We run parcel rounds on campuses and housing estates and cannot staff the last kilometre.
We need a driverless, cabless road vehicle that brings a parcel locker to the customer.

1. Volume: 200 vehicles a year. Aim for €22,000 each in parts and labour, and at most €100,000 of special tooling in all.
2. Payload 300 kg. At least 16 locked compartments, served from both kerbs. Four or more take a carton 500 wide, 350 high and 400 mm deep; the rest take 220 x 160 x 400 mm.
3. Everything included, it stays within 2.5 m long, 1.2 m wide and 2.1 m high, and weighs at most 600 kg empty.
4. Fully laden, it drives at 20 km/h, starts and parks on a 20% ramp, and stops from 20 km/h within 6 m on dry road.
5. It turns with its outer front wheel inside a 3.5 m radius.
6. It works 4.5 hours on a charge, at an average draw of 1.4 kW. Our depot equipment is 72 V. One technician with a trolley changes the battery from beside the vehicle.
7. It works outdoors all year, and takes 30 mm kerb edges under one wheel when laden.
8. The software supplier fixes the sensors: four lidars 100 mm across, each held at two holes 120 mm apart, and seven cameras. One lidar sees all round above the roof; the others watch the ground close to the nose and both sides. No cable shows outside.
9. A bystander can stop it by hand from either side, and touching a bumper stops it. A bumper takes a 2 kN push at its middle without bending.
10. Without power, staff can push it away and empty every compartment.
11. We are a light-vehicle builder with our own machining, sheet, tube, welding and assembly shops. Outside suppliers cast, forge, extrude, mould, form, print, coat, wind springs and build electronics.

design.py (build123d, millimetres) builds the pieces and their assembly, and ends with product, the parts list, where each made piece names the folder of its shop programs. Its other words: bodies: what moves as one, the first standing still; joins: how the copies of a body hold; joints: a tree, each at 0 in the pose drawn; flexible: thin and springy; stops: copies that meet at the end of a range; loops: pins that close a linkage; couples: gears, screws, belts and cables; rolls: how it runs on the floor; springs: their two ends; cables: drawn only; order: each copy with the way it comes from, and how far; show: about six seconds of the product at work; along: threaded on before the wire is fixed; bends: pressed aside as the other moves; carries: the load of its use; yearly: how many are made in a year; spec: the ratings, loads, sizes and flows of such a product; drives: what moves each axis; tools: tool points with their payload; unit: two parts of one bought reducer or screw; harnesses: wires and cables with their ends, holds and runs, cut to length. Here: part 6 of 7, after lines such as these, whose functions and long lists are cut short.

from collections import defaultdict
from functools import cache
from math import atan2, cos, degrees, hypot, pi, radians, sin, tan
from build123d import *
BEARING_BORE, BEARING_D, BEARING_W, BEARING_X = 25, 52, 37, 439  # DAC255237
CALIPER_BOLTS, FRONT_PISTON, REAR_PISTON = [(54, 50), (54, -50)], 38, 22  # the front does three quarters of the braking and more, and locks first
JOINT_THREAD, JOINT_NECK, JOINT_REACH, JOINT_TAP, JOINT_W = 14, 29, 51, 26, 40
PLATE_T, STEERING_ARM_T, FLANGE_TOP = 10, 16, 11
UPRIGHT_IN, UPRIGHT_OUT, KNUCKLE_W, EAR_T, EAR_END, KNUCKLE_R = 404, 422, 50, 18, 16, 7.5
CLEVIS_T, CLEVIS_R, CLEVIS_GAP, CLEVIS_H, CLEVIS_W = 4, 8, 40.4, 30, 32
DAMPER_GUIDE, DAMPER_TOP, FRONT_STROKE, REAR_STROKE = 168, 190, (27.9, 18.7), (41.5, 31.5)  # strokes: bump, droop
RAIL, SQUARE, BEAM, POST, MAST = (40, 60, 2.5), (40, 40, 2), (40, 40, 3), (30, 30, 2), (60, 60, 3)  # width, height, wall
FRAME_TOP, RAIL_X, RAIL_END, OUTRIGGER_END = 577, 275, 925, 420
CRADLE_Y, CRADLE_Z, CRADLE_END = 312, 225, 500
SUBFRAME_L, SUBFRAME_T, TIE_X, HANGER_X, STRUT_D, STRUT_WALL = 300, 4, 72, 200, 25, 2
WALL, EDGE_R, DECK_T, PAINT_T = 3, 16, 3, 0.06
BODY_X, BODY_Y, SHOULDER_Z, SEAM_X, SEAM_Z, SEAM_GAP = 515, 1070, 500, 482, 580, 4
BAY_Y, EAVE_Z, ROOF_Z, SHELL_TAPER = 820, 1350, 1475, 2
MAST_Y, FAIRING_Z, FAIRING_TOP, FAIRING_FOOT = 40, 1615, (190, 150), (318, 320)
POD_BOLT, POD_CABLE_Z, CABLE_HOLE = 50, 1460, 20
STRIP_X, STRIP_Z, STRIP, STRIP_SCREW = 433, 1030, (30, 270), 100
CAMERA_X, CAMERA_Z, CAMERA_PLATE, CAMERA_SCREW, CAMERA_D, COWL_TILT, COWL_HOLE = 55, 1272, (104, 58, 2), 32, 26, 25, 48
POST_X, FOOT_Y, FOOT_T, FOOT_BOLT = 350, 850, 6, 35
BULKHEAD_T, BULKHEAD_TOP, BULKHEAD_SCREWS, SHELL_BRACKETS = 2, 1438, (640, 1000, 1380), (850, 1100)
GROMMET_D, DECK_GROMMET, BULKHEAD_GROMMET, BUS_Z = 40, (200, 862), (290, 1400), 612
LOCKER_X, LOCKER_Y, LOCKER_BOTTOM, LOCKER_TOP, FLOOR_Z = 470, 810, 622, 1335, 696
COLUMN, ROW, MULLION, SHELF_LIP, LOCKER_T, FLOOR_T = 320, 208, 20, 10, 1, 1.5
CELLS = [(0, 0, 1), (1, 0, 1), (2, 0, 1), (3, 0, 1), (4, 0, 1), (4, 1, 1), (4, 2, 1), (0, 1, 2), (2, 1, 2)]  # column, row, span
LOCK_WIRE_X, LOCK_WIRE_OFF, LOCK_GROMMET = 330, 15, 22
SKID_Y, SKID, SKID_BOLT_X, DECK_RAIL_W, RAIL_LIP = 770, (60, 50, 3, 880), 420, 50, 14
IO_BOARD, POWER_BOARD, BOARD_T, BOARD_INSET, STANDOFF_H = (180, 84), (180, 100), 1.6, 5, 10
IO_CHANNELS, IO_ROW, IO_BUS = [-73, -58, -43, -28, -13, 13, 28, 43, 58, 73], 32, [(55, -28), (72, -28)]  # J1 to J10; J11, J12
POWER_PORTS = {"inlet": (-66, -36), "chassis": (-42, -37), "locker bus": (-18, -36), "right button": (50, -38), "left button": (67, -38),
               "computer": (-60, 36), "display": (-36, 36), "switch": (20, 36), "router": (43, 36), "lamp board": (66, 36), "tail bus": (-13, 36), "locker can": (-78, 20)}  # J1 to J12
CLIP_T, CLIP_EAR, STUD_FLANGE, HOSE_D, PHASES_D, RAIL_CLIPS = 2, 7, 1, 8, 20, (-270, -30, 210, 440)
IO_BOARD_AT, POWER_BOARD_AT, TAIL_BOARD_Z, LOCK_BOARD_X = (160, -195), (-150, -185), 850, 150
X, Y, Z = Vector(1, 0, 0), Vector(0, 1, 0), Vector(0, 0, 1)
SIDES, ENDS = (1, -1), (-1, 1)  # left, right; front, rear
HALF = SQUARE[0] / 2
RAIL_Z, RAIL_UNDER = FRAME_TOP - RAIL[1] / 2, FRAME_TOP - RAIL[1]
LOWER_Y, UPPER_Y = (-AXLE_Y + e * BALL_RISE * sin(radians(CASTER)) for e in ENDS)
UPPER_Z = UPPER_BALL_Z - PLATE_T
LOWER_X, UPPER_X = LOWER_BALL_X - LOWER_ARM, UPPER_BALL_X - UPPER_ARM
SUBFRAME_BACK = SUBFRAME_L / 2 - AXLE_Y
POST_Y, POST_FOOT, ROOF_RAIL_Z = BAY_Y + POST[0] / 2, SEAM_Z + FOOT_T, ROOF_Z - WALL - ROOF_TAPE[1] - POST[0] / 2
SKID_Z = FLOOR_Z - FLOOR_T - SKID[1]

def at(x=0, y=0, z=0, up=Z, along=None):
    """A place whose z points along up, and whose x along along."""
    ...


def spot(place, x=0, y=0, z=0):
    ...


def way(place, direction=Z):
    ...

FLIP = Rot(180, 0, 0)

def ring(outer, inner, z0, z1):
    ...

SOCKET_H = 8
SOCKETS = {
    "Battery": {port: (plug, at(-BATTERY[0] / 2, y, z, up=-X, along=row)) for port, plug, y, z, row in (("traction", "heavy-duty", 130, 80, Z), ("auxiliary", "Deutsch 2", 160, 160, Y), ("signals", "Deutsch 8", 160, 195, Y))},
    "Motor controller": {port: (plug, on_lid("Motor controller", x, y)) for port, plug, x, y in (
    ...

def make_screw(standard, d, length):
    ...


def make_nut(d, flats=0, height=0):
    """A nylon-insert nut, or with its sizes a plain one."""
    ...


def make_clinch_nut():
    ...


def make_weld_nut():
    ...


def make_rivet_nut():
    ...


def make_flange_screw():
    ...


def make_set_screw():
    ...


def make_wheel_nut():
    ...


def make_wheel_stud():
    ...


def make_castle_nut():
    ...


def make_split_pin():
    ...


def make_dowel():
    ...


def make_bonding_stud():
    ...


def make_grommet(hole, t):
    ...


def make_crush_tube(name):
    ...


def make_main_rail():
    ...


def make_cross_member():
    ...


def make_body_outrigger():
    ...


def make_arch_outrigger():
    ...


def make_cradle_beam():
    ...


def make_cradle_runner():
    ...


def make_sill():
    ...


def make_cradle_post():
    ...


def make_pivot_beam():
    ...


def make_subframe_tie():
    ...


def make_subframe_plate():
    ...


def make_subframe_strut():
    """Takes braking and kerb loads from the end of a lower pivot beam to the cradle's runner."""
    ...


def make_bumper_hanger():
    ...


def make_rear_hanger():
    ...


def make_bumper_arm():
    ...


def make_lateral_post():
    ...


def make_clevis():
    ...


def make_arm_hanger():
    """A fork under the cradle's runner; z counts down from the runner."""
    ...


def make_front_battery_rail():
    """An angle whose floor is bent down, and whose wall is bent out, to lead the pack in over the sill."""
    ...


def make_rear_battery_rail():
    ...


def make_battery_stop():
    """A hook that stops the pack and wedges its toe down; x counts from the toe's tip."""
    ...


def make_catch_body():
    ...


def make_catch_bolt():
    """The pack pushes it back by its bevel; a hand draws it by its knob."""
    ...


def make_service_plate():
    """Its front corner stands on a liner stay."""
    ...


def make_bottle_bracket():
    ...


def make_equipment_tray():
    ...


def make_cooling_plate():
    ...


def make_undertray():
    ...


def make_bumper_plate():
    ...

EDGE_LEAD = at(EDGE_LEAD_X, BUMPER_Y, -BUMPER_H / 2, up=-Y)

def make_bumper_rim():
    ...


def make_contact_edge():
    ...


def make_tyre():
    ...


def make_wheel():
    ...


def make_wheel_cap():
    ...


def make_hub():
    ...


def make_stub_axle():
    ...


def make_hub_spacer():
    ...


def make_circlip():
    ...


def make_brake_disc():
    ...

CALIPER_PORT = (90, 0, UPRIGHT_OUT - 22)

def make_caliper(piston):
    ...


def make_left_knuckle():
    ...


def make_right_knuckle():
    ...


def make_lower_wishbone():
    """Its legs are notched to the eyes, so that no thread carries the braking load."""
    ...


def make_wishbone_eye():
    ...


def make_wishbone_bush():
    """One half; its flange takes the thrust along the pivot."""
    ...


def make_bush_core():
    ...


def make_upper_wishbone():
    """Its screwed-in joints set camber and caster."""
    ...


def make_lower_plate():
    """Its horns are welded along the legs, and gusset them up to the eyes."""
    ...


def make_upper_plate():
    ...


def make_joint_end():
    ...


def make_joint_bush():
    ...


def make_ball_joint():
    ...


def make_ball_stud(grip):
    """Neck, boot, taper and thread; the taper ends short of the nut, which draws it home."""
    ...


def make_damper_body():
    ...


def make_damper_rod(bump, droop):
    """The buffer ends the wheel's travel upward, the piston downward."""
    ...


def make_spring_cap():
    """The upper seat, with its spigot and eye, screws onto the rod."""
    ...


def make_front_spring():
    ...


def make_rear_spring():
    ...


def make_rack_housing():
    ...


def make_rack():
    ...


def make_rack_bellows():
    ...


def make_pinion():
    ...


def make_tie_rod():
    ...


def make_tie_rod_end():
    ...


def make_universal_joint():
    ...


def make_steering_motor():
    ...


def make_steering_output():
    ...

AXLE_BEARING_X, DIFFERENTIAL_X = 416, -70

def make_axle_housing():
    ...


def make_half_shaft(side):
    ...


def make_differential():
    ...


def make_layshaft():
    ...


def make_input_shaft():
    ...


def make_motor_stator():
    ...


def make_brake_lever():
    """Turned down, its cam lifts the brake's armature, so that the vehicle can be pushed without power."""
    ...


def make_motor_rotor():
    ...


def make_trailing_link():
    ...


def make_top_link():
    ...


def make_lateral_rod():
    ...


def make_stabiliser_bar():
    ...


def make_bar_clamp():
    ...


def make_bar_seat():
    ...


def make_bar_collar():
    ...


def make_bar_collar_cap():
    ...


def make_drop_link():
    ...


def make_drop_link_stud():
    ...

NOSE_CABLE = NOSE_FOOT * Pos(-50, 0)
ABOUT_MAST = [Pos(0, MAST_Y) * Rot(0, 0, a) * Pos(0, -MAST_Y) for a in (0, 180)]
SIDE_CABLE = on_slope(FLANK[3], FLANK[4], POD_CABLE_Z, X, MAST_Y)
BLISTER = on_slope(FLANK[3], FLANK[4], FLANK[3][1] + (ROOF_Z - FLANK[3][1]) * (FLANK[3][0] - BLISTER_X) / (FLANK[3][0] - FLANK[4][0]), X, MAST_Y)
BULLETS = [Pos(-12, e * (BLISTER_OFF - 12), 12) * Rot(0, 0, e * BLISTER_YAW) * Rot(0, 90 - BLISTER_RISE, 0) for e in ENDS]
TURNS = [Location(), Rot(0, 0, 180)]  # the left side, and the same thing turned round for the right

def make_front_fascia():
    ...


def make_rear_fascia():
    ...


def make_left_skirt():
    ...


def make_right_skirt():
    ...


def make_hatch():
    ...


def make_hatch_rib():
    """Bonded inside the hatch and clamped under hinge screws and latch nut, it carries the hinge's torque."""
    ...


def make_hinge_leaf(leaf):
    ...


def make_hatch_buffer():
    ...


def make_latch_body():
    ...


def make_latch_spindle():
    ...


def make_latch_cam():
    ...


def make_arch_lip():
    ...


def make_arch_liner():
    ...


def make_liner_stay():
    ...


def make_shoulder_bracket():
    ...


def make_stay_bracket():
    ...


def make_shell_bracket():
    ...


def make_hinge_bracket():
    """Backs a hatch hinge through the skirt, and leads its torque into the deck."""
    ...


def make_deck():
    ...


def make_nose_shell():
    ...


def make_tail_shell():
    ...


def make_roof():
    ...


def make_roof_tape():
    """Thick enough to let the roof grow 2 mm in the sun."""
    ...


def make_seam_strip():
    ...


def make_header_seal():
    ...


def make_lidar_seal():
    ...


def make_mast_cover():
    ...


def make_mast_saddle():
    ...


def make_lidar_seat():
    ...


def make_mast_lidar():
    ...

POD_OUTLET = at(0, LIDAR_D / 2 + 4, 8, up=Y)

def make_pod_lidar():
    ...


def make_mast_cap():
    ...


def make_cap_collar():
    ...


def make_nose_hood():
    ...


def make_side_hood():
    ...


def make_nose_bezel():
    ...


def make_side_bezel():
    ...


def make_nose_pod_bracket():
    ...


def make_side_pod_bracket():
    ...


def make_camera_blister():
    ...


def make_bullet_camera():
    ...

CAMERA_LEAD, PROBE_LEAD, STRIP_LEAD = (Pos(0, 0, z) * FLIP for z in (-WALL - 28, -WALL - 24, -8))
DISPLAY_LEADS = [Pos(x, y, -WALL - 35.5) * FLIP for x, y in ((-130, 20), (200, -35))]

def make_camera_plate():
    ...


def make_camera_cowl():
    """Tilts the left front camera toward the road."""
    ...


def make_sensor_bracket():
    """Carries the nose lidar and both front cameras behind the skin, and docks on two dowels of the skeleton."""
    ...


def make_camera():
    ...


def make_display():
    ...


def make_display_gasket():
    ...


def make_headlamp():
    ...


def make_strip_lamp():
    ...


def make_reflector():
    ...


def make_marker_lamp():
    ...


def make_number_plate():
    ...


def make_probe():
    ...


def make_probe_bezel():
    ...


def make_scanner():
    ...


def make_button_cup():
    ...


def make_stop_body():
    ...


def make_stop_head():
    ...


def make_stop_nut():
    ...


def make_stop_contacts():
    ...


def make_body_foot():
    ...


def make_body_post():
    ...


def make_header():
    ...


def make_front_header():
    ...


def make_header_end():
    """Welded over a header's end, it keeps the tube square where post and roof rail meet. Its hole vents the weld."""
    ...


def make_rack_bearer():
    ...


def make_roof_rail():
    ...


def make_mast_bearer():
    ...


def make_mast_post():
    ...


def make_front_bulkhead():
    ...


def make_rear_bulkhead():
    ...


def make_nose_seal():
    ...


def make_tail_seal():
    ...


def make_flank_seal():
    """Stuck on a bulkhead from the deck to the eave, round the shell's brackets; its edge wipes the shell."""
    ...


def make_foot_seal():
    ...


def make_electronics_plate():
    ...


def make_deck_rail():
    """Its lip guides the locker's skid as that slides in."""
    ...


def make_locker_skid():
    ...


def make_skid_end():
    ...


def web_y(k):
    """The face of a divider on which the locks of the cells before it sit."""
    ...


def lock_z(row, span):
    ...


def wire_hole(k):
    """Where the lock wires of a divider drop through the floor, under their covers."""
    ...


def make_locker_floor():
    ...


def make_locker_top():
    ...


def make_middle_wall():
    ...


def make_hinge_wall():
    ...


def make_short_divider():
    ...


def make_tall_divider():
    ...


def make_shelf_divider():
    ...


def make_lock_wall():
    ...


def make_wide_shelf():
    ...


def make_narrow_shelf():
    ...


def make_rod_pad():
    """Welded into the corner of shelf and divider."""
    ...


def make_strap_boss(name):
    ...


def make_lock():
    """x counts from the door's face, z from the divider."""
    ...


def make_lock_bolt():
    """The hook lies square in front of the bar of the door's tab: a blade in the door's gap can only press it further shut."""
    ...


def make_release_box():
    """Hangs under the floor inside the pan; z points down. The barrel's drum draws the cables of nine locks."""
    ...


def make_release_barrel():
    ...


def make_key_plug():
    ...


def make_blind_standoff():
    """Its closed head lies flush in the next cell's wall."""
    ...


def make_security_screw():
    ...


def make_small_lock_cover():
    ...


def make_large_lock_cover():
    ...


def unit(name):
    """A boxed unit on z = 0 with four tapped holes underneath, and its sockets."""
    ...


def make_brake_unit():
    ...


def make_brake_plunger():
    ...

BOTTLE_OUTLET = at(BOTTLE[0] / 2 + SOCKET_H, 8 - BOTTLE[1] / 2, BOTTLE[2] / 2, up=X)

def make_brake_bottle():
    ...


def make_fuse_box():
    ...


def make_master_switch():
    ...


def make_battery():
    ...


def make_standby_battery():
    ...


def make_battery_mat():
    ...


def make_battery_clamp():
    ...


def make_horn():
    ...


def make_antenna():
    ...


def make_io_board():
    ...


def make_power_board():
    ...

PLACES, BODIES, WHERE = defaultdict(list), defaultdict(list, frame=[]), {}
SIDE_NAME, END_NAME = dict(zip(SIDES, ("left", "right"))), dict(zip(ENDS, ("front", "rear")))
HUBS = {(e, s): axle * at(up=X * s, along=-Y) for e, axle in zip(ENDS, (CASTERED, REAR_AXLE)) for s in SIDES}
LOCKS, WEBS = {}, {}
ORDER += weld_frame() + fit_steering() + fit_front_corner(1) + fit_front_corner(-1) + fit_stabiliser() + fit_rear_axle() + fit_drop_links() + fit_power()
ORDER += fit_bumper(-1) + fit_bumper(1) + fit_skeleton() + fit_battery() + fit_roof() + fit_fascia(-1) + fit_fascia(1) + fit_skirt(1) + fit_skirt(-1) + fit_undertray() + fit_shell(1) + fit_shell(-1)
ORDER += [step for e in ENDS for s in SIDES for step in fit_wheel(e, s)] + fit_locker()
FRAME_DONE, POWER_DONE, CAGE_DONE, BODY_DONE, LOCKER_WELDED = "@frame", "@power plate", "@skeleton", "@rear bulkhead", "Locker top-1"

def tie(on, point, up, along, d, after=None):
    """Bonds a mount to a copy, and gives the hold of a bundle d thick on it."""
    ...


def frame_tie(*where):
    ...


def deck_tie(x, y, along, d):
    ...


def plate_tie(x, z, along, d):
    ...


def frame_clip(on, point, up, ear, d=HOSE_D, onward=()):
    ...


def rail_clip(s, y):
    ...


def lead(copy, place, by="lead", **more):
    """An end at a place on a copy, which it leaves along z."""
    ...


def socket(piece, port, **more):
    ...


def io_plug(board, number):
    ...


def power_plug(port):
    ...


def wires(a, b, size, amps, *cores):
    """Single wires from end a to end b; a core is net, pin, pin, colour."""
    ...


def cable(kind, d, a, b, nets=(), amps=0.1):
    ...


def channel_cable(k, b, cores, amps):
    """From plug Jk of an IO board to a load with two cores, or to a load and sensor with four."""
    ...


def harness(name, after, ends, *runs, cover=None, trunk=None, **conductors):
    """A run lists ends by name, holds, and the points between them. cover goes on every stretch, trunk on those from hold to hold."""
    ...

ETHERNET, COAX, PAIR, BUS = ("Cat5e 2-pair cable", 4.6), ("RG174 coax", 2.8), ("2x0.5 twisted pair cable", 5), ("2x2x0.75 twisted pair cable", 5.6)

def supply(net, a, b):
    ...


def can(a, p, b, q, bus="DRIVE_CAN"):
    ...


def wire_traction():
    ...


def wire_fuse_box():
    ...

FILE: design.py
def wire_chassis():
    inner = HALF - RAIL_X
    rail = [frame_tie("Main rail-2", (inner, y, RAIL_Z), X, Y, d) for y, d in ((780, 4), (540, 4), (270, 12), (110, 14), (-60, 14), (-230, 14))]
    gather, fuses = deck_tie(-150, 335, X, 11), frame_tie("Main rail-2", (-RAIL_X, -245, RAIL_UNDER), -Z, X, 12)
    over_tray = [deck_tie(x, -400, X, d) for x, d in ((-160, 15), (-60, 14), (90, 9))]
    forward = [deck_tie(-90, -540, Y, 11), frame_tie("Cross member-2", (-90, LOWER_Y, RAIL_UNDER), -Z, Y, 11)]
    riser = plate_tie(-200, 670, Z, 11)
    front = [frame_tie("Bumper hanger-2", (HALF - HANGER_X, HALF - RAIL_END, z), X, Z, 4) for z in (300, 450)]
    rear = [frame_tie("Rear hanger-1", (HANGER_X - HALF, RAIL_END - HALF, 300), -X, Z, 4), frame_tie("Cross member-3", (40, RAIL_END - 2 * HALF, RAIL_Z), -Y, X, 4)]
    markers = {s: frame_tie(f"Main rail-{1 + (s < 0)}", (s * RAIL_X, -400, RAIL_UNDER), -Z, X, 3.5) for s in SIDES}
    ends = {"pack": socket("Battery", "auxiliary", after="Battery-1"), "bms": socket("Battery", "signals", after="Battery-1"), "drive": socket("Motor controller", "signals"), "converter": socket("Converter", "in"),
            "loads": socket("Fuse box", "loads"), "nose": socket("Fuse box", "nose", keyed="blue housing"), **{port: socket("Chassis controller", port, keyed=f"{key} key") for port, key in zip(SOCKETS["Chassis controller"], "AAAB")},
            "brake": socket("Brake unit", "plug"), "steering": socket("Steering motor", "plug", keyed="B key"),
            "inlet": power_plug("inlet"), "link": power_plug("chassis"), **{f"{END_NAME[e]} edge": lead(f"Contact edge-{k}", EDGE_LEAD, "M8 4") for k, e in enumerate(ENDS, 1)},
            **{f"{SIDE_NAME[s]} marker": lead(f"Marker lamp-{1 + (s < 0)}", Pos(0, 0, -16) * FLIP, "Superseal 2") for s in SIDES}}
    harness("Chassis loom", BODY_DONE, ends,
            ["rear edge", (155, 980, 203), (168, 915, 235), rear[0], (170, 900, 460), (120, 875, 530), rear[1], (-100, 858, RAIL_Z), (-205, 850, RAIL_Z), *rail, (-225, -350, 555), *over_tray, markers[1], "left marker"],
            ["converter", (62, 425, 485), (45, 395, 545), (-30, 340, 564), gather, (-222, 322, 555), rail[2]], ["drive", (-108, 428, 485), (-112, 405, 518), (-105, 355, 545), gather],
            ["pack", (-468, 205, 412), (-410, 250, 450), (-270, 250, 482), (-222, 215, 525), rail[3]], ["bms", (-450, 200, 452), (-395, 238, 475), (-265, 238, 496), (-228, 205, 530), rail[3]],
            ["loads", (-435, -222, 490), fuses, (-215, -270, 512), (-205, -365, 545), over_tray[0]], ["nose", (-428, -190, 497), fuses], [over_tray[0], markers[-1], "right marker"],
            [over_tray[1], (-5, -370, 500), "traction"], [over_tray[1], (0, -395, 500), "chassis"], [over_tray[2], (138, -360, 520), "brake"], [over_tray[1], (30, -440, 562), (40, -530, 535), "steering"],
            [over_tray[0], (-100, -440, 565), *forward, (-130, -780, 530), (-195, -858, 555), riser, (-212, -900, 740), "inlet"], [riser, (-195, -893, 735), "link"],
            [forward[0], (-60, -465, 545), (-5, -440, 450), "body"], [forward[0], (-75, -470, 535), (-40, -440, 450), "edges"],
            ["front edge", (-155, -980, 203), (-168, -915, 235), *front, (-165, -870, 515), (-120, -790, 532), forward[1]], cover="sleeve",
            wires=wires("nose", "inlet", "AWG12 silicone", 20.5, ("+12V", 1, 2, "red"), ("GND", 2, 1, "black")) + wires("loads", "steering", "2 mm2", 8, *supply("12V_STEER", 1, 1), *supply("12V_STEER", 3, 3))
            + wires("loads", "brake", "2 mm2", 9, *supply("12V_BRAKE", 5, 1)) + wires("loads", "chassis", "1 mm2", 4.5, *supply("12V_CHASSIS", 7, 1)) + wires("loads", "bms", "0.5 mm2", 0.1, ("WAKE", 9, 7, "white"), ("WAKE_RETURN", 10, 8, "brown"))
            + wires("loads", "traction", "0.5 mm2", 0.1, ("CHARGING", 11, 7, "grey"), ("STANDBY_OFF", 12, 8, "violet"))
            + wires("traction", "bms", "0.5 mm2", 0.4, *supply("CONTACTOR", 1, 1)) + wires("traction", "drive", "0.5 mm2", 0.1, *supply("ENABLE", 3, 1)) + wires("traction", "drive", "1 mm2", 3, *supply("PARK", 5, 5))
            + wires("chassis", "brake", "0.5 mm2", 0.1, *supply("RELEASE", 7, 7)) + wires("body", "link", "0.5 mm2", 0.4, ("RUN_A", 3, 3, "white"), ("RUN_B", 4, 4, "blue"))
            + wires("chassis", "left marker", "0.5 mm2", 0.1, *supply("MARKER_L", 9, 1)) + wires("chassis", "right marker", "0.5 mm2", 0.1, *supply("MARKER_R", 11, 1)),
            cables=[can("steering", 5, "brake", 3), can("brake", 5, "chassis", 3), can("chassis", 5, "bms", 3), can("bms", 5, "drive", 3), can("body", 1, "link", 1, "CAN"),
                    cable("2x2 cable", 7.4, "pack", "converter", ["AUX+72V", "0V"], 12), edge_cable("front edge", 0), edge_cable("rear edge", 4)])


def edge_cable(edge, offset):
    """Both channels of a contact edge, out and back, on four pins of the chassis controller."""
    made_up = cable("4x0.34 cable", 4.4, "edges", edge, [f"{edge.split()[0].upper()}_EDGE_{channel}{n}" for channel in "AB" for n in (1, 2)], 0.05)
    for core in made_up["cores"]:
        core[1] = str(int(core[1]) + offset)
    return made_up


def stop_cable(port, a, b):
    link = list(POWER_PORTS).index(port) - 3
    return cable("4x0.25 cable", 4, a, b, [f"STOP_{channel}{n}" if n else "12V_STOP" for channel in "AB" for n in (link, link + 1)])


def pipe_brakes():
    x, z = UPPER_X - CLEVIS_H - HALF, UPPER_Z + HALF
    for e, s in HUBS:
        if e < 0:
            run = [(225, -485, 305), (205, -550, 350), (140, -615, 343)] if s > 0 else [(50, -472, 308), (0, -498, 335), frame_clip("Subframe plate-1", (-70, SUBFRAME_BACK, 340), -Y, -Z, onward=[Y * -120, X * 40, Z * -300]), (-122, -535, 342), (-130, -610, 340)]
            run += [frame_clip(f"Pivot beam-{3 - s}", (s * (x + 6), -690, z), Z, X * -s), (s * 150, -760, 345), (s * 225, -778, 290), (s * 320, -750, 240)]
        else:
            run = [(230, -412, 300), (232, -372, 350), (238, -365, 450)] if s > 0 else [(58, -438, 322), (62, -475, 440), frame_clip("Subframe plate-1", (0, SUBFRAME_BACK + SUBFRAME_T, 490), Y, Z), (-230, -450, 470)]
            run += [(s * 304, -360, 495), *(rail_clip(s, y) for y in RAIL_CLIPS), (s * 305, 520, 490), (s * 322, 560, 390), (s * 328, 560, 280)]
        caliper = lead(f"{END_NAME[e].title()} brake caliper-{1 + (s < 0)}", Pos(*CALIPER_PORT) * FLIP, "fitting")
        harness(f"{SIDE_NAME[s].title()} {END_NAME[e]} brake line", POWER_DONE, {"cylinder": socket("Brake unit", (e, s)), "caliper": caliper},
                ["cylinder", *run, "caliper"], cables=[{"kind": "braided PTFE brake hose", "d": 7.5, "from": "cylinder", "to": "caliper"}])
    harness("Brake fluid feed", POWER_DONE, {"bottle": lead("Brake fluid bottle-1", BOTTLE_OUTLET, "fitting"), "tank": socket("Brake unit", "feed")},
            ["bottle", (322, -272, 404), frame_clip("Cradle post-1", (RAIL_X + HALF, -CRADLE_Y - 6, 395), X, -Z), (292, -390, 372), (248, -440, 352), "tank"],
            cables=[{"kind": "EPDM hose 8x4", "d": HOSE_D, "from": "bottle", "to": "tank"}])


def wire_electronics():
    def patch(name, a, b, points, kind, *nets, amps=0.1):
        harness(name, BODY_DONE, {"a": a, "b": b}, ["a", *points, "b"], cables=[cable(*kind, "a", "b", nets, amps)])

    two = ("2x0.75 cable", 5)
    patch("Computer supply", power_plug("computer"), socket("Computer", "power"), [(-200, -925, 885)], BUS, "12V_COMPUTER", "GND", "CANH", "CANL", amps=5)
    patch("Locker CAN", power_plug("locker can"), socket("Computer", "locker"), [(-240, -915, 870)], PAIR, "LOCK_CANH", "LOCK_CANL")
    patch("Switch supply", power_plug("switch"), socket("Sensor switch", "power"), [(-90, -930, 890), (60, -925, 1010), (128, -885, 1050)], ("2x1 cable", 6.1), "12V_SWITCH", "GND", amps=6.7)
    patch("Router supply", power_plug("router"), socket("Router", "power"), [(-100, -912, 885), (-75, -880, 935)], two, "12V_ROUTER", "GND", amps=0.5)
    patch("Lamp board supply", power_plug("lamp board"), io_plug(1, 12), [(-50, -922, 848), (55, -922, 836)], BUS, "12V_LAMP>VBUS", "GND", "CANH", "CANL", amps=4)
    patch("Computer link", socket("Computer", "lan"), socket("Sensor switch", "computer"), [(70, -875, 1045)], ("Cat6 cable", 5.6))
    patch("Router link", socket("Router", "lan"), socket("Sensor switch", "router"), [(163, -872, 990)], ETHERNET)
    patch("Inertial link", socket("Computer", "usb"), socket("Inertial unit", "usb"), [(22, -872, 1108)], ("USB cable", 4), amps=0.4)
    patch("Display supply", power_plug("display"), lead("Display-1", DISPLAY_LEADS[0], "M12 power", keyed="numbered sleeves"), [(-175, -930, 865), (-90, -960, 860), (-10, -960, 910), (-30, -945, 985), (-100, -930, 1001)], two, "12V_DISPLAY", "GND", amps=2.5)
    patch("Display link", socket("Sensor switch", "display"), lead("Display-1", DISPLAY_LEADS[1], "M12 4"), [(205, -885, 1020), (140, -935, 1000), (80, -960, 940), (120, -945, 880), (190, -915, 905)], ETHERNET)
    patch("Nose lidar lead", socket("Sensor switch", "nose"), lead("Pod lidar-3", POD_OUTLET, "M8 4"), [(246, -895, 1305), (220, -955, 1290), (160, -970, 1220), (105, -935, 1270), (25, -900, 1370), (0, -885, 1425), *(spot(NOSE_CABLE, z=z) for z in (-12, 12))], ETHERNET, amps=0.3)
    for k, s in enumerate(SIDES):
        camera = lead("Bullet camera-5", Pos(0, 0, -3) * FLIP, "SMA") if s > 0 else lead("Camera-2", CAMERA_LEAD, "SMA")
        patch(f"{SIDE_NAME[s].title()} front camera lead", socket("Computer", 5 + k), camera, [(-250 - 25 * k, -910, 1275), (-230 - 25 * k, -955 - 15 * k, 1220), (-110 - 60 * k, -955 - 15 * k, 1130), (s * CAMERA_X - 25, -940, 1260 - 25 * k)], COAX)
    for k, s in enumerate(SIDES):
        port = f"{SIDE_NAME[s]} button"
        run = [(s * 335, -930, 985), (s * 335, -945, 1070), (s * 335, -895, 1105), (s * 328, -865, 1020), plate_tie(s * 325, 850, Z, 4)]
        run += [(290, -861, 712), plate_tie(40, 705, X, 4), (-60, -880, 735)] if s > 0 else [(-290, -862, 735), (-200, -915, 715), (-110, -895, 745)]
        harness(f"{port.capitalize()} lead", BODY_DONE, {"loop": power_plug(port), "button": lead(f"Stop button contacts-{k + 1}", Pos(0, 0, -47 - SOCKET_H) * FLIP, "M12 4")}, ["button", *run, "loop"], cables=[stop_cable(port, "loop", "button")])


def wire_lamps():
    riser, drop = plate_tie(200, 665, Z, 11), frame_tie("Bumper hanger-1", (HANGER_X, 2 * HALF - RAIL_END, 495), Y, Z, 11)
    across_ = [frame_tie("Subframe plate-2", (x, SUBFRAME_BACK - SUBFRAME_L - SUBFRAME_T, 432), -Y, X, d) for x, d in ((70, 9), (-35, 7))]
    channels = {2: ("left headlamp", 2, 1.5), 3: ("left probe", 4, 0.05), 4: ("horn", 2, 1.5), 5: ("right probe", 4, 0.05), 6: ("right headlamp", 2, 1.5)}
    ends = {f"J{k}": io_plug(1, k) for k in channels} | {"horn": lead("Horn-1", at(24, -65, 12, up=X)), "scanner": lead("Low scanner-1", Pos(0, 0, -10) * FLIP, "M12 4"), "switch": socket("Sensor switch", "scanner")}
    for k, s in enumerate(SIDES, 1):
        ends |= {f"{SIDE_NAME[s]} headlamp": lead(f"Headlamp-{k}", Pos(0, 0, -58) * FLIP, "M8 3"), f"{SIDE_NAME[s]} probe": lead(f"Ultrasonic probe-{k}", PROBE_LEAD, "M8 4")}
    harness("Front lamp loom", BODY_DONE, ends, *[[f"J{k}", (IO_BOARD_AT[0] - IO_CHANNELS[k - 1], -888, 745), riser] for k in channels],
            ["switch", (270, -868, 1020), plate_tie(285, 940, Z, 5), (275, -875, 760), riser, drop, (170, -850, 440), *across_],
            [drop, (245, -872, 425), (325, -935, 420), "left headlamp"], [drop, (160, -872, 380), (118, -950, 346), "left probe"], [across_[0], (10, -860, 438), "scanner"], [across_[0], (10, -822, 400), (-5, -818, 352), "horn"],
            [across_[1], (-105, -860, 400), (-115, -950, 348), "right probe"], [across_[1], (-250, -865, 424), (-325, -935, 420), "right headlamp"], trunk="braid",
            cables=[channel_cable(k, *load) for k, load in channels.items()] + [cable(*ETHERNET, "switch", "scanner", amps=0.2)])
    for n, s in enumerate(SIDES, 1):
        side, k = SIDE_NAME[s].title(), 1 if s > 0 else 10
        run = [(262, -892, 790), plate_tie(305, 890, Z, 3.5)] if s > 0 else [(40, -895, 790), plate_tie(-20, 890, X, 3.5), plate_tie(-270, 890, X, 3.5)]
        harness(f"{side} indicator lead", BODY_DONE, {f"J{k}": io_plug(1, k), "lamp": lead(f"Indicator-{n + 2}", STRIP_LEAD, "M8 3")},
                [f"J{k}", *run, (s * 360, -875, 970), (s * 385, -880, 1140), (s * 420, -930, 1175), (s * STRIP_X, -960, 1070), "lamp"], cables=[channel_cable(k, "lamp", 2, 0.35)])


def wire_tail():
    for n, s in enumerate(SIDES, 1):
        side, (tail, probe, brake, turn) = SIDE_NAME[s].title(), range(1, 5) if s > 0 else range(10, 6, -1)
        hold = tie("Rear bulkhead-1", (s * 170, BAY_Y, 940), Y, X, 6)
        ends = {f"J{k}": io_plug(2, k) for k in (tail, brake, turn)} | {"lamp": lead(f"Tail lamp-{n}", STRIP_LEAD, "M8 4"), "indicator": lead(f"Indicator-{n}", STRIP_LEAD, "M8 3")}
        harness(f"{side} tail loom", BODY_DONE, ends, *[[f"J{k}", (s * 15 - IO_CHANNELS[k - 1], 862, 915), hold] for k in (tail, brake, turn)],
                [hold, (s * 330, 880, 930), (s * 430, 940, 1000), (s * STRIP_X, 990, 1080), "lamp"], [hold, (s * 260, 870, 980), (s * 290, 930, 1130), (s * 380, 985, 1110), "indicator"], cover="sleeve",
                wires=wires(f"J{tail}", "lamp", "0.25 mm2", 0.35, (f"12V_{tail}", 1, 1, "red"), (f"OUT{tail}", 2, 2, "black")) + wires(f"J{brake}", "lamp", "0.25 mm2", 0.35, (f"OUT{brake}", 2, 4, "yellow")),
                cables=[channel_cable(turn, "indicator", 2, 0.35)])
        down = [tie("Rear bulkhead-1", (s * HANGER_X, BAY_Y, 720), Y, Z, 4), (s * HANGER_X, DECK_GROMMET[1], 600), frame_tie(f"Rear hanger-{n}", (s * HANGER_X, RAIL_END - 2 * HALF, 470), -Y, Z, 4)]
        harness(f"{side} rear probe lead", BODY_DONE, {f"J{probe}": io_plug(2, probe), "probe": lead(f"Ultrasonic probe-{n + 2}", PROBE_LEAD, "M8 4")},
                [f"J{probe}", (s * 90, 870, 865), (s * 185, 840, 790), *down, (s * 180, 872, 420), (s * 138, 900, 385), (s * 118, 960, 348), "probe"], cables=[channel_cable(probe, "probe", 4, 0.05)])
    harness("Reversing lamp lead", BODY_DONE, {"J5": io_plug(2, 5), "lamp": lead("Reversing lamp-1", STRIP_LEAD, "M8 3")},
            ["J5", (10, 862, 910), tie("Rear bulkhead-1", (0, BAY_Y, 980), Y, Z, 3.5), (0, 870, 1080), (0, 950, 1070), (0, 985, 965), "lamp"], cables=[channel_cable(5, "lamp", 2, 0.35)])


def wire_roof():
    under_rail = ROOF_RAIL_Z - POST[0] / 2
    top = [plate_tie(x, 1340, X, d) for x, d in ((215, 10), (30, 7), (-90, 6), (-235, 9))]
    ends = {"mast lidar": lead("Mast lidar-1", Pos(0, 0, -6) * FLIP, "M8 4"), "mast": socket("Sensor switch", "mast"), "rear camera": lead("Camera-1", CAMERA_LEAD, "SMA"), **{f"video {k}": socket("Computer", k) for k in range(5)}}
    runs, cables = [top], [cable(*ETHERNET, "mast", "mast lidar", amps=0.3), cable(*COAX, "video 4", "rear camera")]
    for n, s in enumerate(SIDES):
        side = SIDE_NAME[s]
        rail = [tie(f"Roof rail-{n + 1}", (s * POST_X, y, under_rail), -Z, Y, 9.5, CAGE_DONE) for y in (-130, -400, -670)]
        ends |= {f"{side} lidar": lead(f"Pod lidar-{n + 1}", POD_OUTLET, "M8 4"), side: socket("Sensor switch", side), f"{side} antenna": lead(f"Satellite antenna-{n + 1}", at(0, -32, 7, up=-Y), "SMA"), f"{side} receiver": socket("Inertial unit", s)}
        cables += [cable(*ETHERNET, side, f"{side} lidar", amps=0.3), cable(*COAX, f"{side} receiver", f"{side} antenna")]
        runs += [[f"{side} lidar", (s * 362, MAST_Y, 1545), (s * 395, MAST_Y, 1500), *(spot(ABOUT_MAST[n] * SIDE_CABLE, z=z) for z in (8, -15)), (s * 372, -10, 1408), *rail, (s * BULKHEAD_GROMMET[0], -BAY_Y, BULKHEAD_GROMMET[1]), (s * 282, -872, 1370), top[-n]],
                 [f"{side} antenna", *([(200, -70, 1460), (310, -70, 1428)] if s > 0 else [(-185, 22, 1450), (-270, -10, 1412)]), rail[0]]]
        for k, bullet in enumerate(BULLETS, 2 * n):
            ends[f"camera {k}"] = lead(f"Bullet camera-{k + 1}", bullet.inverse() * Pos(bullet.position - Z * 3.8) * FLIP, "SMA")
            cables.append(cable(*COAX, f"video {k}", f"camera {k}"))
            runs += [[f"camera {k}", spot(ABOUT_MAST[n] * BLISTER, bullet.position.X, bullet.position.Y, -24), (s * 385, -50, 1402), rail[0]], [top[1 + 2 * n], f"video {k}"]]
        if s > 0:
            runs.append(["mast lidar", (0, MAST_Y, 1460), (45, 25, 1408), tie("Mast bearer-1", (220, -5, under_rail), -Z, X, 5, CAGE_DONE), (325, -40, 1420), rail[0]])
        else:
            back = [tie("Roof rail-2", (-POST_X, y, under_rail), -Z, Y, 3, CAGE_DONE) for y in (670, 420, 170)]
            runs.append(["rear camera", (-60, 940, 1290), (-260, 890, 1385), (-BULKHEAD_GROMMET[0], BAY_Y, BULKHEAD_GROMMET[1]), *back, (-POST_X, MAST_Y, 1420), rail[0]])
    runs += [[top[0], "left"], [top[0], "mast"], [top[0], (80, -885, 1325), "left receiver"], [top[1], "right"], [top[2], "right receiver"], [top[3], "video 4"]]
    harness("Roof loom", BODY_DONE, ends, *runs, trunk="tape", cables=cables)


def wire_locker():
    def on_deck(x, y, along):
        return tie("Deck-1", (x, y, SEAM_Z), Z, along, BUS[1])

    def through(e, x):
        return [(x, e * y, BUS_Z) for y in (SKID_Y - DECK_RAIL_W / 2, BAY_Y)][::e]

    def bus(name, after, a, b, run, rail, pair=("CANH", "CANL")):
        harness(name, after, {"a": a, "b": b}, ["a", *run, "b"], cables=[cable(*BUS, "a", "b", [rail, "GND", *pair], 3)])

    bus("Tail bus", "@rear deck rail", power_plug("tail bus"), io_plug(2, 11), [(-140, -935, 835), (-20, -900, 790), plate_tie(6, 675, Z, BUS[1]), (6, -860, 630), *through(-1, 6),
        *(on_deck(0, y, Y) for y in range(-600, 601, 300)), *through(1, 0), (-15, 885, 670), (-50, 890, 790)], "12V_TAIL>VBUS")
    bus("Locker bus", "@rear deck rail", power_plug("locker bus"), lead("Locker socket-1", Pos(0, 0, 12), "M12 power", after="@locker"),
        [(-150, -925, 750), (-40, -900, 640), *through(-1, -6), (-30, -680, 598), on_deck(-110, -640, X), on_deck(-300, -640, X), (-420, -642, 590), (-458, -662, 612)], "12V_LOCKER", ("LOCK_CANH", "LOCK_CANL"))
    under_floor = [tie("Locker floor-1", (-80, y, FLOOR_Z - FLOOR_T), -Z, Y, BUS[1], LOCKER_WELDED) for y in (-480, -220)]
    bus("Locker feed", "IO board-4", lead("Locker socket-1", Pos(0, 0, -8) * FLIP, pitch=3), io_plug(4, 12), [(-250, -705, 645), (-100, -660, 665), *under_floor, (-105, -125, 640)], "12V_LOCKER>VBUS", ("LOCK_CANH>CANH", "LOCK_CANL>CANL"))
    bus("Locker link", "IO board-4", io_plug(4, 11), io_plug(3, 11), [(-85, -40, 632), (85, 40, 632)], "VBUS")
    for board, (s, turn) in enumerate(zip(SIDES, TURNS), 3):
        channels = iter(range(1, 10))

        def locker_tie(on, point, up, along, count):
            return tie(on, spot(turn, *point), way(turn, up), way(turn, along), 2 + 2 * count, LOCKER_WELDED)

        for web in range(1, 6):
            locks = sorted((lock_z(row, span), LOCKS[s, n][0]) for n, (k, row, span) in enumerate(CELLS) if k + span == web)
            y, floor = wire_hole(web)[1], FLOOR_Z - FLOOR_T
            near = max(-160, min(160, y)) if web in (1, 5) else y / 4
            x = 218 if web in (1, 5) else 254
            ties = [locker_tie("Locker floor-1", (x, near, floor), -Z, Y if web in (1, 5) else X, len(locks))]
            ties += [locker_tie("Locker floor-1", (LOCK_WIRE_X - 70 * (web == 5), y * 0.65, floor), -Z, Y, len(locks))] if abs(y) > COLUMN else []
            below = [(LOCK_WIRE_X, y - off, SKID_Z + SKID[1] / 2) for off in (75, 33)] if web == 5 else [(LOCK_WIRE_X - 8, y - 28 * y / abs(y), floor - 32)]
            risers = [locker_tie(WEBS[s, web], (LOCK_WIRE_X, web_y(web), z - 50), -Y, Z, len(locks) - k) for k, (z, _) in enumerate(locks)]
            ends, cables, runs = {}, [], [[*ties, *(spot(turn, *p) for p in below), spot(turn, LOCK_WIRE_X, y, floor), *risers]]
            for (z, lock), riser in zip(locks, risers):
                k = next(channels)
                ends |= {f"J{k}": io_plug(board, k), lock: lead(lock, at(-92, 0, 13, up=-X), "JST XH 4")}
                runs += [[f"J{k}", spot(turn, LOCK_BOARD_X + IO_ROW + 16, (3 * IO_CHANNELS[k - 1] + near) / 4, floor - 42), ties[0]], [riser, lock]]
                cables.append(channel_cable(k, lock, 4, 1))
            harness(f"{SIDE_NAME[s].title()} locks {web}", LOCKS[s, len(CELLS) - 1][0], ends, *runs, cables=cables)


for lay in (wire_traction, wire_fuse_box, wire_chassis, pipe_brakes, wire_electronics, wire_lamps, wire_tail, wire_roof, wire_locker):
    lay()


def copies(piece, shape):
    return [place * shape for place in PLACES[piece]]


if __name__ == "__main__":
    assembly = Compound(children=[
        *copies("Main rail", make_main_rail()),  # Main rail
        *copies("Cross member", make_cross_member()),  # Cross member
        *copies("Body outrigger", make_body_outrigger()),  # Body outrigger
        *copies("Arch outrigger", make_arch_outrigger()),  # Arch outrigger
        *copies("Clevis", make_clevis()),  # Clevis
        *copies("Cradle post", make_cradle_post()),  # Cradle post
        *copies("Cradle beam", make_cradle_beam()),  # Cradle beam
        *copies("Cradle runner", make_cradle_runner()),  # Cradle runner
        *copies("Sill", make_sill()),  # Sill
        *copies("Arm hanger", make_arm_hanger()),  # Arm hanger
        *copies("Front battery rail", make_front_battery_rail()),  # Front battery rail
        *copies("Rear battery rail", make_rear_battery_rail()),  # Rear battery rail
        *copies("Battery stop", make_battery_stop()),  # Battery stop
        *copies("Battery catch", make_catch_body()),  # Battery catch
        *copies("Catch bolt", make_catch_bolt()),  # Catch bolt
        *copies("Service plate", make_service_plate()),  # Service plate
        *copies("Bottle bracket", make_bottle_bracket()),  # Bottle bracket
        *copies("Weld nut", make_weld_nut()),  # Weld nut
        *copies("Subframe plate", make_subframe_plate()),  # Subframe plate
        *copies("Subframe tie", make_subframe_tie()),  # Subframe tie
        *copies("Subframe strut", make_subframe_strut()),  # Subframe strut
        *copies("Equipment tray", make_equipment_tray()),  # Equipment tray
        *copies("Pivot beam", make_pivot_beam()),  # Pivot beam
        *copies("Bumper hanger", make_bumper_hanger()),  # Bumper hanger
        *copies("Rear hanger", make_rear_hanger()),  # Rear hanger
        *copies("Bumper arm", make_bumper_arm()),  # Bumper arm
        *copies("Lateral post", make_lateral_post()),  # Lateral post
        *copies("Long crush tube", make_crush_tube("Long crush tube")),  # Long crush tube
        *copies("Crush tube M10", make_crush_tube("Crush tube M10")),  # Crush tube M10
        *copies("Crush tube M8", make_crush_tube("Crush tube M8")),  # Crush tube M8
        *copies("Crush tube M6", make_crush_tube("Crush tube M6")),  # Crush tube M6
        *copies("Rivet nut", make_rivet_nut()),  # Rivet nut
        *copies("Rack housing", make_rack_housing()),  # Rack housing
        *copies("Rack", make_rack()),  # Rack
        *copies("Pinion", make_pinion()),  # Pinion
        *copies("Tie rod", make_tie_rod()),  # Tie rod
        *copies("Rack bellows", make_rack_bellows()),  # Rack bellows
        *copies("Cap screw M8x16, thread lock", make_screw("ISO4762", 8, 16)),  # Cap screw M8x16, thread lock
        *copies("Thin nut M12", make_nut(12, 18, 6)),  # Thin nut M12
        *copies("Universal joint", make_universal_joint()),  # Universal joint
        *copies("Steering motor", make_steering_motor()),  # Steering motor
        *copies("Steering output", make_steering_output()),  # Steering output
        *copies("Left knuckle", make_left_knuckle()),  # Left knuckle
        *copies("Right knuckle", make_right_knuckle()),  # Right knuckle
        *copies("Stub axle", make_stub_axle()),  # Stub axle
        *copies("Lower wishbone", make_lower_wishbone()),  # Lower wishbone
        *copies("Lower plate", make_lower_plate()),  # Lower plate
        *copies("Wishbone eye", make_wishbone_eye()),  # Wishbone eye
        *copies("Wishbone bush", make_wishbone_bush()),  # Wishbone bush
        *copies("Bush core", make_bush_core()),  # Bush core
        *copies("Joint end", make_joint_end()),  # Joint end
        *copies("Joint bush", make_joint_bush()),  # Joint bush
        *copies("Thin nut M14", make_nut(JOINT_THREAD, 21, 7)),  # Thin nut M14
        *copies("Ball joint", make_ball_joint()),  # Ball joint
        *copies("Ball stud", make_ball_stud(EAR_T)),  # Ball stud
        *copies("Cap screw M8x20, thread lock", make_screw("ISO4762", 8, 20)),  # Cap screw M8x20, thread lock
        *copies("Lock nut M12", make_nut(12)),  # Lock nut M12
        *copies("Upper wishbone", make_upper_wishbone()),  # Upper wishbone
        *copies("Upper plate", make_upper_plate()),  # Upper plate
        *copies("Tie rod end", make_tie_rod_end()),  # Tie rod end
        *copies("Tie rod stud", make_ball_stud(STEERING_ARM_T)),  # Tie rod stud
        *copies("Hub spacer", make_hub_spacer()),  # Hub spacer
        *copies("Hub", make_hub()),  # Hub
        *copies("Hub bearing outer ring", ring(BEARING_D, 38.1, BEARING_X, BEARING_X + BEARING_W)),  # Hub bearing outer ring
        *copies("Hub bearing inner ring", ring(38, BEARING_BORE, BEARING_X, BEARING_X + BEARING_W)),  # Hub bearing inner ring
        *copies("Circlip", make_circlip()),  # Circlip
        *copies("Wheel stud", make_wheel_stud()),  # Wheel stud
        *copies("Hub washer", ring(37, 21, 0, 3)),  # Hub washer
        *copies("Hub nut", make_castle_nut()),  # Hub nut
        *copies("Split pin", make_split_pin()),  # Split pin
        *copies("Brake disc", make_brake_disc()),  # Brake disc
        *copies("Front brake caliper", make_caliper(FRONT_PISTON)),  # Front brake caliper
        *copies("Rear brake caliper", make_caliper(REAR_PISTON)),  # Rear brake caliper
        *copies("Cap screw M10x20, thread lock", make_screw("ISO4762", 10, 20)),  # Cap screw M10x20, thread lock
        *copies("Damper body", make_damper_body()),  # Damper body
        *copies("Front damper rod", make_damper_rod(*FRONT_STROKE)),  # Front damper rod
        *copies("Damper bush", make_joint_bush()),  # Damper bush
        *copies("Front spring", make_front_spring()),  # Front spring
        *copies("Spring cap", make_spring_cap()),  # Spring cap
        *copies("Bolt M10x65", make_screw("ISO4017", 10, 65)),  # Bolt M10x65
        *copies("Lock nut M10", make_nut(10)),  # Lock nut M10
        *copies("Axle housing", make_axle_housing()),  # Axle housing
        *copies("Differential", make_differential()),  # Differential
        *copies("Layshaft", make_layshaft()),  # Layshaft
        *copies("Input shaft", make_input_shaft()),  # Input shaft
        *copies("Left half shaft", make_half_shaft(1)),  # Left half shaft
        *copies("Axle bearing inner ring", ring(40, 30, AXLE_BEARING_X, AXLE_BEARING_X + 16)),  # Axle bearing inner ring
        *copies("Axle bearing outer ring", ring(62, 40.1, AXLE_BEARING_X, AXLE_BEARING_X + 16)),  # Axle bearing outer ring
        *copies("Axle seal", ring(62, 30, AXLE_BEARING_X + 19, AXLE_BEARING_X + 26)),  # Axle seal
        *copies("Right half shaft", make_half_shaft(-1)),  # Right half shaft
        *copies("Trailing link", make_trailing_link()),  # Trailing link
        *copies("Top link", make_top_link()),  # Top link
        *copies("Stabiliser bar", make_stabiliser_bar()),  # Stabiliser bar
        *copies("Bar clamp", make_bar_clamp()),  # Bar clamp
        *copies("Bar seat", make_bar_seat()),  # Bar seat
        *copies("Bar collar", make_bar_collar()),  # Bar collar
        *copies("Bar collar cap", make_bar_collar_cap()),  # Bar collar cap
        *copies("Cap screw M4x12, thread lock", make_screw("ISO4762", 4, 12)),  # Cap screw M4x12, thread lock
        *copies("Drop link", make_drop_link()),  # Drop link
        *copies("Drop link stud", make_drop_link_stud()),  # Drop link stud
        *copies("Button screw M6x20, locking patch", make_screw("ISO7380", 6, 20)),  # Button screw M6x20, locking patch
        *copies("Button screw M4x16, locking patch", make_screw("ISO7380", 4, 16)),  # Button screw M4x16, locking patch
        *copies("Button screw M4x6, locking patch", make_screw("ISO7380", 4, 6)),  # Button screw M4x6, locking patch
        *copies("Lock nut M4", make_nut(4)),  # Lock nut M4

        *copies("Motor stator", make_motor_stator()),  # Motor stator
        *copies("Motor rotor", make_motor_rotor()),  # Motor rotor
        *copies("Brake release lever", make_brake_lever()),  # Brake release lever
        *copies("Rear damper rod", make_damper_rod(*REAR_STROKE)),  # Rear damper rod
        *copies("Rear spring", make_rear_spring()),  # Rear spring
        *copies("Lateral rod", make_lateral_rod()),  # Lateral rod
        *copies("Fuse box", make_fuse_box()),  # Fuse box
        *copies("Master switch", make_master_switch()),  # Master switch
        *copies("Brake fluid bottle", make_brake_bottle()),  # Brake fluid bottle
        *copies("Chassis controller", unit("Chassis controller")),  # Chassis controller
        *copies("Brake unit", make_brake_unit()),  # Brake unit
        *copies("Brake plunger", make_brake_plunger()),  # Brake plunger
        *copies("Button screw M5x12, locking patch", make_screw("ISO7380", 5, 12)),  # Button screw M5x12, locking patch
        *copies("Battery mat", make_battery_mat()),  # Battery mat
        *copies("Standby battery", make_standby_battery()),  # Standby battery
        *copies("Battery clamp", make_battery_clamp()),  # Battery clamp
        *copies("Cap screw M5x16, locking patch", make_screw("ISO4762", 5, 16)),  # Cap screw M5x16, locking patch
        *copies("Lock nut M5", make_nut(5)),  # Lock nut M5
        *copies("Cooling plate", make_cooling_plate()),  # Cooling plate
        *copies("Motor controller", unit("Motor controller")),  # Motor controller
        *copies("Converter", unit("Converter")),  # Converter
        *copies("Cap screw M6x55", make_screw("ISO4762", 6, 55)),  # Cap screw M6x55
        *copies("Lock nut M6", make_nut(6)),  # Lock nut M6
        *copies("Horn", make_horn()),  # Horn
        *copies("Lock nut M8", make_nut(8)),  # Lock nut M8
        *copies("Battery", make_battery()),  # Battery
        *copies("Bolt M8x16, thread lock", make_screw("ISO4017", 8, 16)),  # Bolt M8x16, thread lock
        *copies("Bumper plate", make_bumper_plate()),  # Bumper plate
        *copies("Bumper rim", make_bumper_rim()),  # Bumper rim
        *copies("Contact edge", make_contact_edge()),  # Contact edge
        *copies("Cap screw M8x55", make_screw("ISO4762", 8, 55)),  # Cap screw M8x55
        *copies("Deck", make_deck()),  # Deck
        *copies("Deck grommet", make_grommet(GROMMET_D, DECK_T)),  # Deck grommet
        *copies("Deck rail", make_deck_rail()),  # Deck rail
        *copies("Cap screw M8x80", make_screw("ISO4762", 8, 80)),  # Cap screw M8x80
        *copies("Header", make_header()),  # Header
        *copies("Front header", make_front_header()),  # Front header
        *copies("Header end", make_header_end()),  # Header end
        *copies("Rack bearer", make_rack_bearer()),  # Rack bearer
        *copies("Dowel", make_dowel()),  # Dowel
        *copies("Roof rail", make_roof_rail()),  # Roof rail
        *copies("Mast bearer", make_mast_bearer()),  # Mast bearer
        *copies("Mast post", make_mast_post()),  # Mast post
        *copies("Lidar seat", make_lidar_seat()),  # Lidar seat
        *copies("Roof crush tube", make_crush_tube("Roof crush tube")),  # Roof crush tube
        *copies("Body post", make_body_post()),  # Body post
        *copies("Body foot", make_body_foot()),  # Body foot
        *copies("Electronics plate", make_electronics_plate()),  # Electronics plate
        *copies("Standoff", ring(4.2, 3, 0, STANDOFF_H)),  # Standoff
        *copies("IO board", make_io_board()),  # IO board
        *copies("Button screw M3x6, locking patch", make_screw("ISO7380", 3, 6)),  # Button screw M3x6, locking patch
        *copies("Power board", make_power_board()),  # Power board
        *copies("Computer", unit("Computer")),  # Computer
        *copies("Sensor switch", unit("Sensor switch")),  # Sensor switch
        *copies("Router", unit("Router")),  # Router
        *copies("Inertial unit", unit("Inertial unit")),  # Inertial unit
        *copies("Button screw M5x16, locking patch", make_screw("ISO7380", 5, 16)),  # Button screw M5x16, locking patch
        *copies("Front bulkhead", make_front_bulkhead()),  # Front bulkhead
        *copies("Bulkhead grommet", make_grommet(GROMMET_D, BULKHEAD_T)),  # Bulkhead grommet
        *copies("Rear bulkhead", make_rear_bulkhead()),  # Rear bulkhead
        *copies("Flank seal", make_flank_seal()),  # Flank seal
        *copies("Foot seal", make_foot_seal()),  # Foot seal
        *copies("Nose seal", make_nose_seal()),  # Nose seal
        *copies("Tail seal", make_tail_seal()),  # Tail seal
        *copies("Arch liner", make_arch_liner()),  # Arch liner
        *copies("Liner stay", make_liner_stay()),  # Liner stay
        *copies("Flange screw, locking patch", make_flange_screw()),  # Flange screw, locking patch
        *copies("Satellite antenna", make_antenna()),  # Satellite antenna
        *copies("Roof tape", make_roof_tape()),  # Roof tape
        *copies("Header seal", make_header_seal()),  # Header seal
        *copies("Seam strip", make_seam_strip()),  # Seam strip
        *copies("Lidar seal", make_lidar_seal()),  # Lidar seal
        *copies("Roof", make_roof()),  # Roof
        *copies("Mast saddle", make_mast_saddle()),  # Mast saddle
        *copies("Clinch nut", make_clinch_nut()),  # Clinch nut
        *copies("Mast lidar", make_mast_lidar()),  # Mast lidar
        *copies("Mast cover", make_mast_cover()),  # Mast cover
        *copies("Button screw M5x10, locking patch", make_screw("ISO7380", 5, 10)),  # Button screw M5x10, locking patch
        *copies("Mast cap", make_mast_cap()),  # Mast cap
        *copies("Cap collar", make_cap_collar()),  # Cap collar
        *copies("Button screw M4x12, locking patch", make_screw("ISO7380", 4, 12)),  # Button screw M4x12, locking patch
        *copies("Side pod bracket", make_side_pod_bracket()),  # Side pod bracket
        *copies("Cap screw M6x50", make_screw("ISO4762", 6, 50)),  # Cap screw M6x50
        *copies("Camera blister", make_camera_blister()),  # Camera blister
        *copies("Heat-set insert", ring(5, 4, -6, 0)),  # Heat-set insert
        *copies("Bullet camera", make_bullet_camera()),  # Bullet camera
        *copies("Set screw, locking patch", make_set_screw()),  # Set screw, locking patch
        *copies("Side hood", make_side_hood()),  # Side hood
        *copies("Side bezel", make_side_bezel()),  # Side bezel
        *copies("Pod lidar", make_pod_lidar()),  # Pod lidar
        *copies("Tapping screw", make_screw("TAPPING", 4.8, 16)),  # Tapping screw
        *copies("Front fascia", make_front_fascia()),  # Front fascia
        *copies("Shoulder bracket", make_shoulder_bracket()),  # Shoulder bracket
        *copies("Stay bracket", make_stay_bracket()),  # Stay bracket
        *copies("Arch lip", make_arch_lip()),  # Arch lip
        *copies("Number plate", make_number_plate()),  # Number plate
        *copies("Ultrasonic probe", make_probe()),  # Ultrasonic probe
        *copies("Probe bezel", make_probe_bezel()),  # Probe bezel
        *copies("Low scanner", make_scanner()),  # Low scanner
        *copies("Button screw M4x8, locking patch", make_screw("ISO7380", 4, 8)),  # Button screw M4x8, locking patch
        *copies("Bonding stud", make_bonding_stud()),  # Bonding stud
        *copies("Headlamp", make_headlamp()),  # Headlamp
        *copies("Rear fascia", make_rear_fascia()),  # Rear fascia
        *copies("Left skirt", make_left_skirt()),  # Left skirt
        *copies("Hatch buffer", make_hatch_buffer()),  # Hatch buffer
        *copies("Hinge bracket", make_hinge_bracket()),  # Hinge bracket
        *copies("Marker lamp", make_marker_lamp()),  # Marker lamp
        *copies("Marker nut", make_nut(16, 22, 5)),  # Marker nut
        *copies("Hatch", make_hatch()),  # Hatch
        *copies("Hatch rib", make_hatch_rib()),  # Hatch rib
        *copies("Latch body", make_latch_body()),  # Latch body
        *copies("Latch spindle", make_latch_spindle()),  # Latch spindle
        *copies("Latch nut", make_nut(22, 27, 5)),  # Latch nut
        *copies("Latch cam", make_latch_cam()),  # Latch cam
        *copies("Bolt M6x10, thread lock", make_screw("ISO4017", 6, 10)),  # Bolt M6x10, thread lock
        *copies("Hinge fixed leaf", make_hinge_leaf(1)),  # Hinge fixed leaf
        *copies("Hinge moving leaf", make_hinge_leaf(-1)),  # Hinge moving leaf
        *copies("Button screw M5x8, locking patch", make_screw("ISO7380", 5, 8)),  # Button screw M5x8, locking patch
        *copies("Cap screw M5x50, locking patch", make_screw("ISO4762", 5, 50)),  # Cap screw M5x50, locking patch
        *copies("Right skirt", make_right_skirt()),  # Right skirt
        *copies("Undertray", make_undertray()),  # Undertray
        *copies("Tail shell", make_tail_shell()),  # Tail shell
        *copies("Shell bracket", make_shell_bracket()),  # Shell bracket
        *copies("Tail lamp", make_strip_lamp()),  # Tail lamp
        *copies("Reversing lamp", make_strip_lamp()),  # Reversing lamp
        *copies("Reflector", make_reflector()),  # Reflector
        *copies("Camera", make_camera()),  # Camera
        *copies("Camera plate", make_camera_plate()),  # Camera plate
        *copies("Camera cowl", make_camera_cowl()),  # Camera cowl
        *copies("Sensor bracket", make_sensor_bracket()),  # Sensor bracket
        *copies("Nose shell", make_nose_shell()),  # Nose shell
        *copies("Indicator", make_strip_lamp()),  # Indicator
        *copies("Display gasket", make_display_gasket()),  # Display gasket
        *copies("Display", make_display()),  # Display
        *copies("Stop button body", make_stop_body()),  # Stop button body
        *copies("Stop button head", make_stop_head()),  # Stop button head
        *copies("Button cup", make_button_cup()),  # Button cup
        *copies("Stop button nut", make_stop_nut()),  # Stop button nut
        *copies("Stop button contacts", make_stop_contacts()),  # Stop button contacts
        *copies("Pod grommet", make_grommet(CABLE_HOLE, WALL)),  # Pod grommet
        *copies("Nose pod bracket", make_nose_pod_bracket()),  # Nose pod bracket
        *copies("Nose hood", make_nose_hood()),  # Nose hood
        *copies("Nose bezel", make_nose_bezel()),  # Nose bezel
        *copies("Wheel", make_wheel()),  # Wheel
        *copies("Tyre", make_tyre()),  # Tyre
        *copies("Wheel cap", make_wheel_cap()),  # Wheel cap
        *copies("Wheel nut", make_wheel_nut()),  # Wheel nut
        *copies("Locker floor", make_locker_floor()),  # Locker floor
        *copies("Middle wall", make_middle_wall()),  # Middle wall
        *copies("Locker skid", make_locker_skid()),  # Locker skid
        *copies("Skid end", make_skid_end()),  # Skid end
        *copies("Hinge wall", make_hinge_wall()),  # Hinge wall
        *copies("Shelf divider", make_shelf_divider()),  # Shelf divider
        *copies("Lock wall", make_lock_wall()),  # Lock wall
        *copies("Blind standoff", make_blind_standoff()),  # Blind standoff
        *copies("Rod pad", make_rod_pad()),  # Rod pad
        *copies("Tall divider", make_tall_divider()),  # Tall divider
        *copies("Short divider", make_short_divider()),  # Short divider
        *copies("Wide shelf", make_wide_shelf()),  # Wide shelf
        *copies("Narrow shelf", make_narrow_shelf()),  # Narrow shelf
        *copies("Floor grommet", make_grommet(LOCK_GROMMET, FLOOR_T)),  # Floor grommet
        *copies("Shelf grommet", make_grommet(LOCK_GROMMET, LOCKER_T)),  # Shelf grommet
        *copies("Skid grommet", make_grommet(LOCK_GROMMET, SKID[2])),  # Skid grommet
        *copies("Low strap boss", make_strap_boss("Low strap boss")),  # Low strap boss
        *copies("High strap boss", make_strap_boss("High strap boss")),  # High strap boss
        *copies("Locker top", make_locker_top()),  # Locker top
        *copies("Lock", make_lock()),  # Lock
        *copies("Lock bolt", make_lock_bolt()),  # Lock bolt
        *copies("Release box", make_release_box()),  # Release box
        *copies("Release barrel", make_release_barrel()),  # Release barrel
        *copies("Key plug", make_key_plug()),  # Key plug
        *copies("Small lock cover", make_small_lock_cover()),  # Small lock cover
        *copies("Large lock cover", make_large_lock_cover()),  # Large lock cover
        *copies("Security screw, locking patch", make_security_screw()),  # Security screw, locking patch
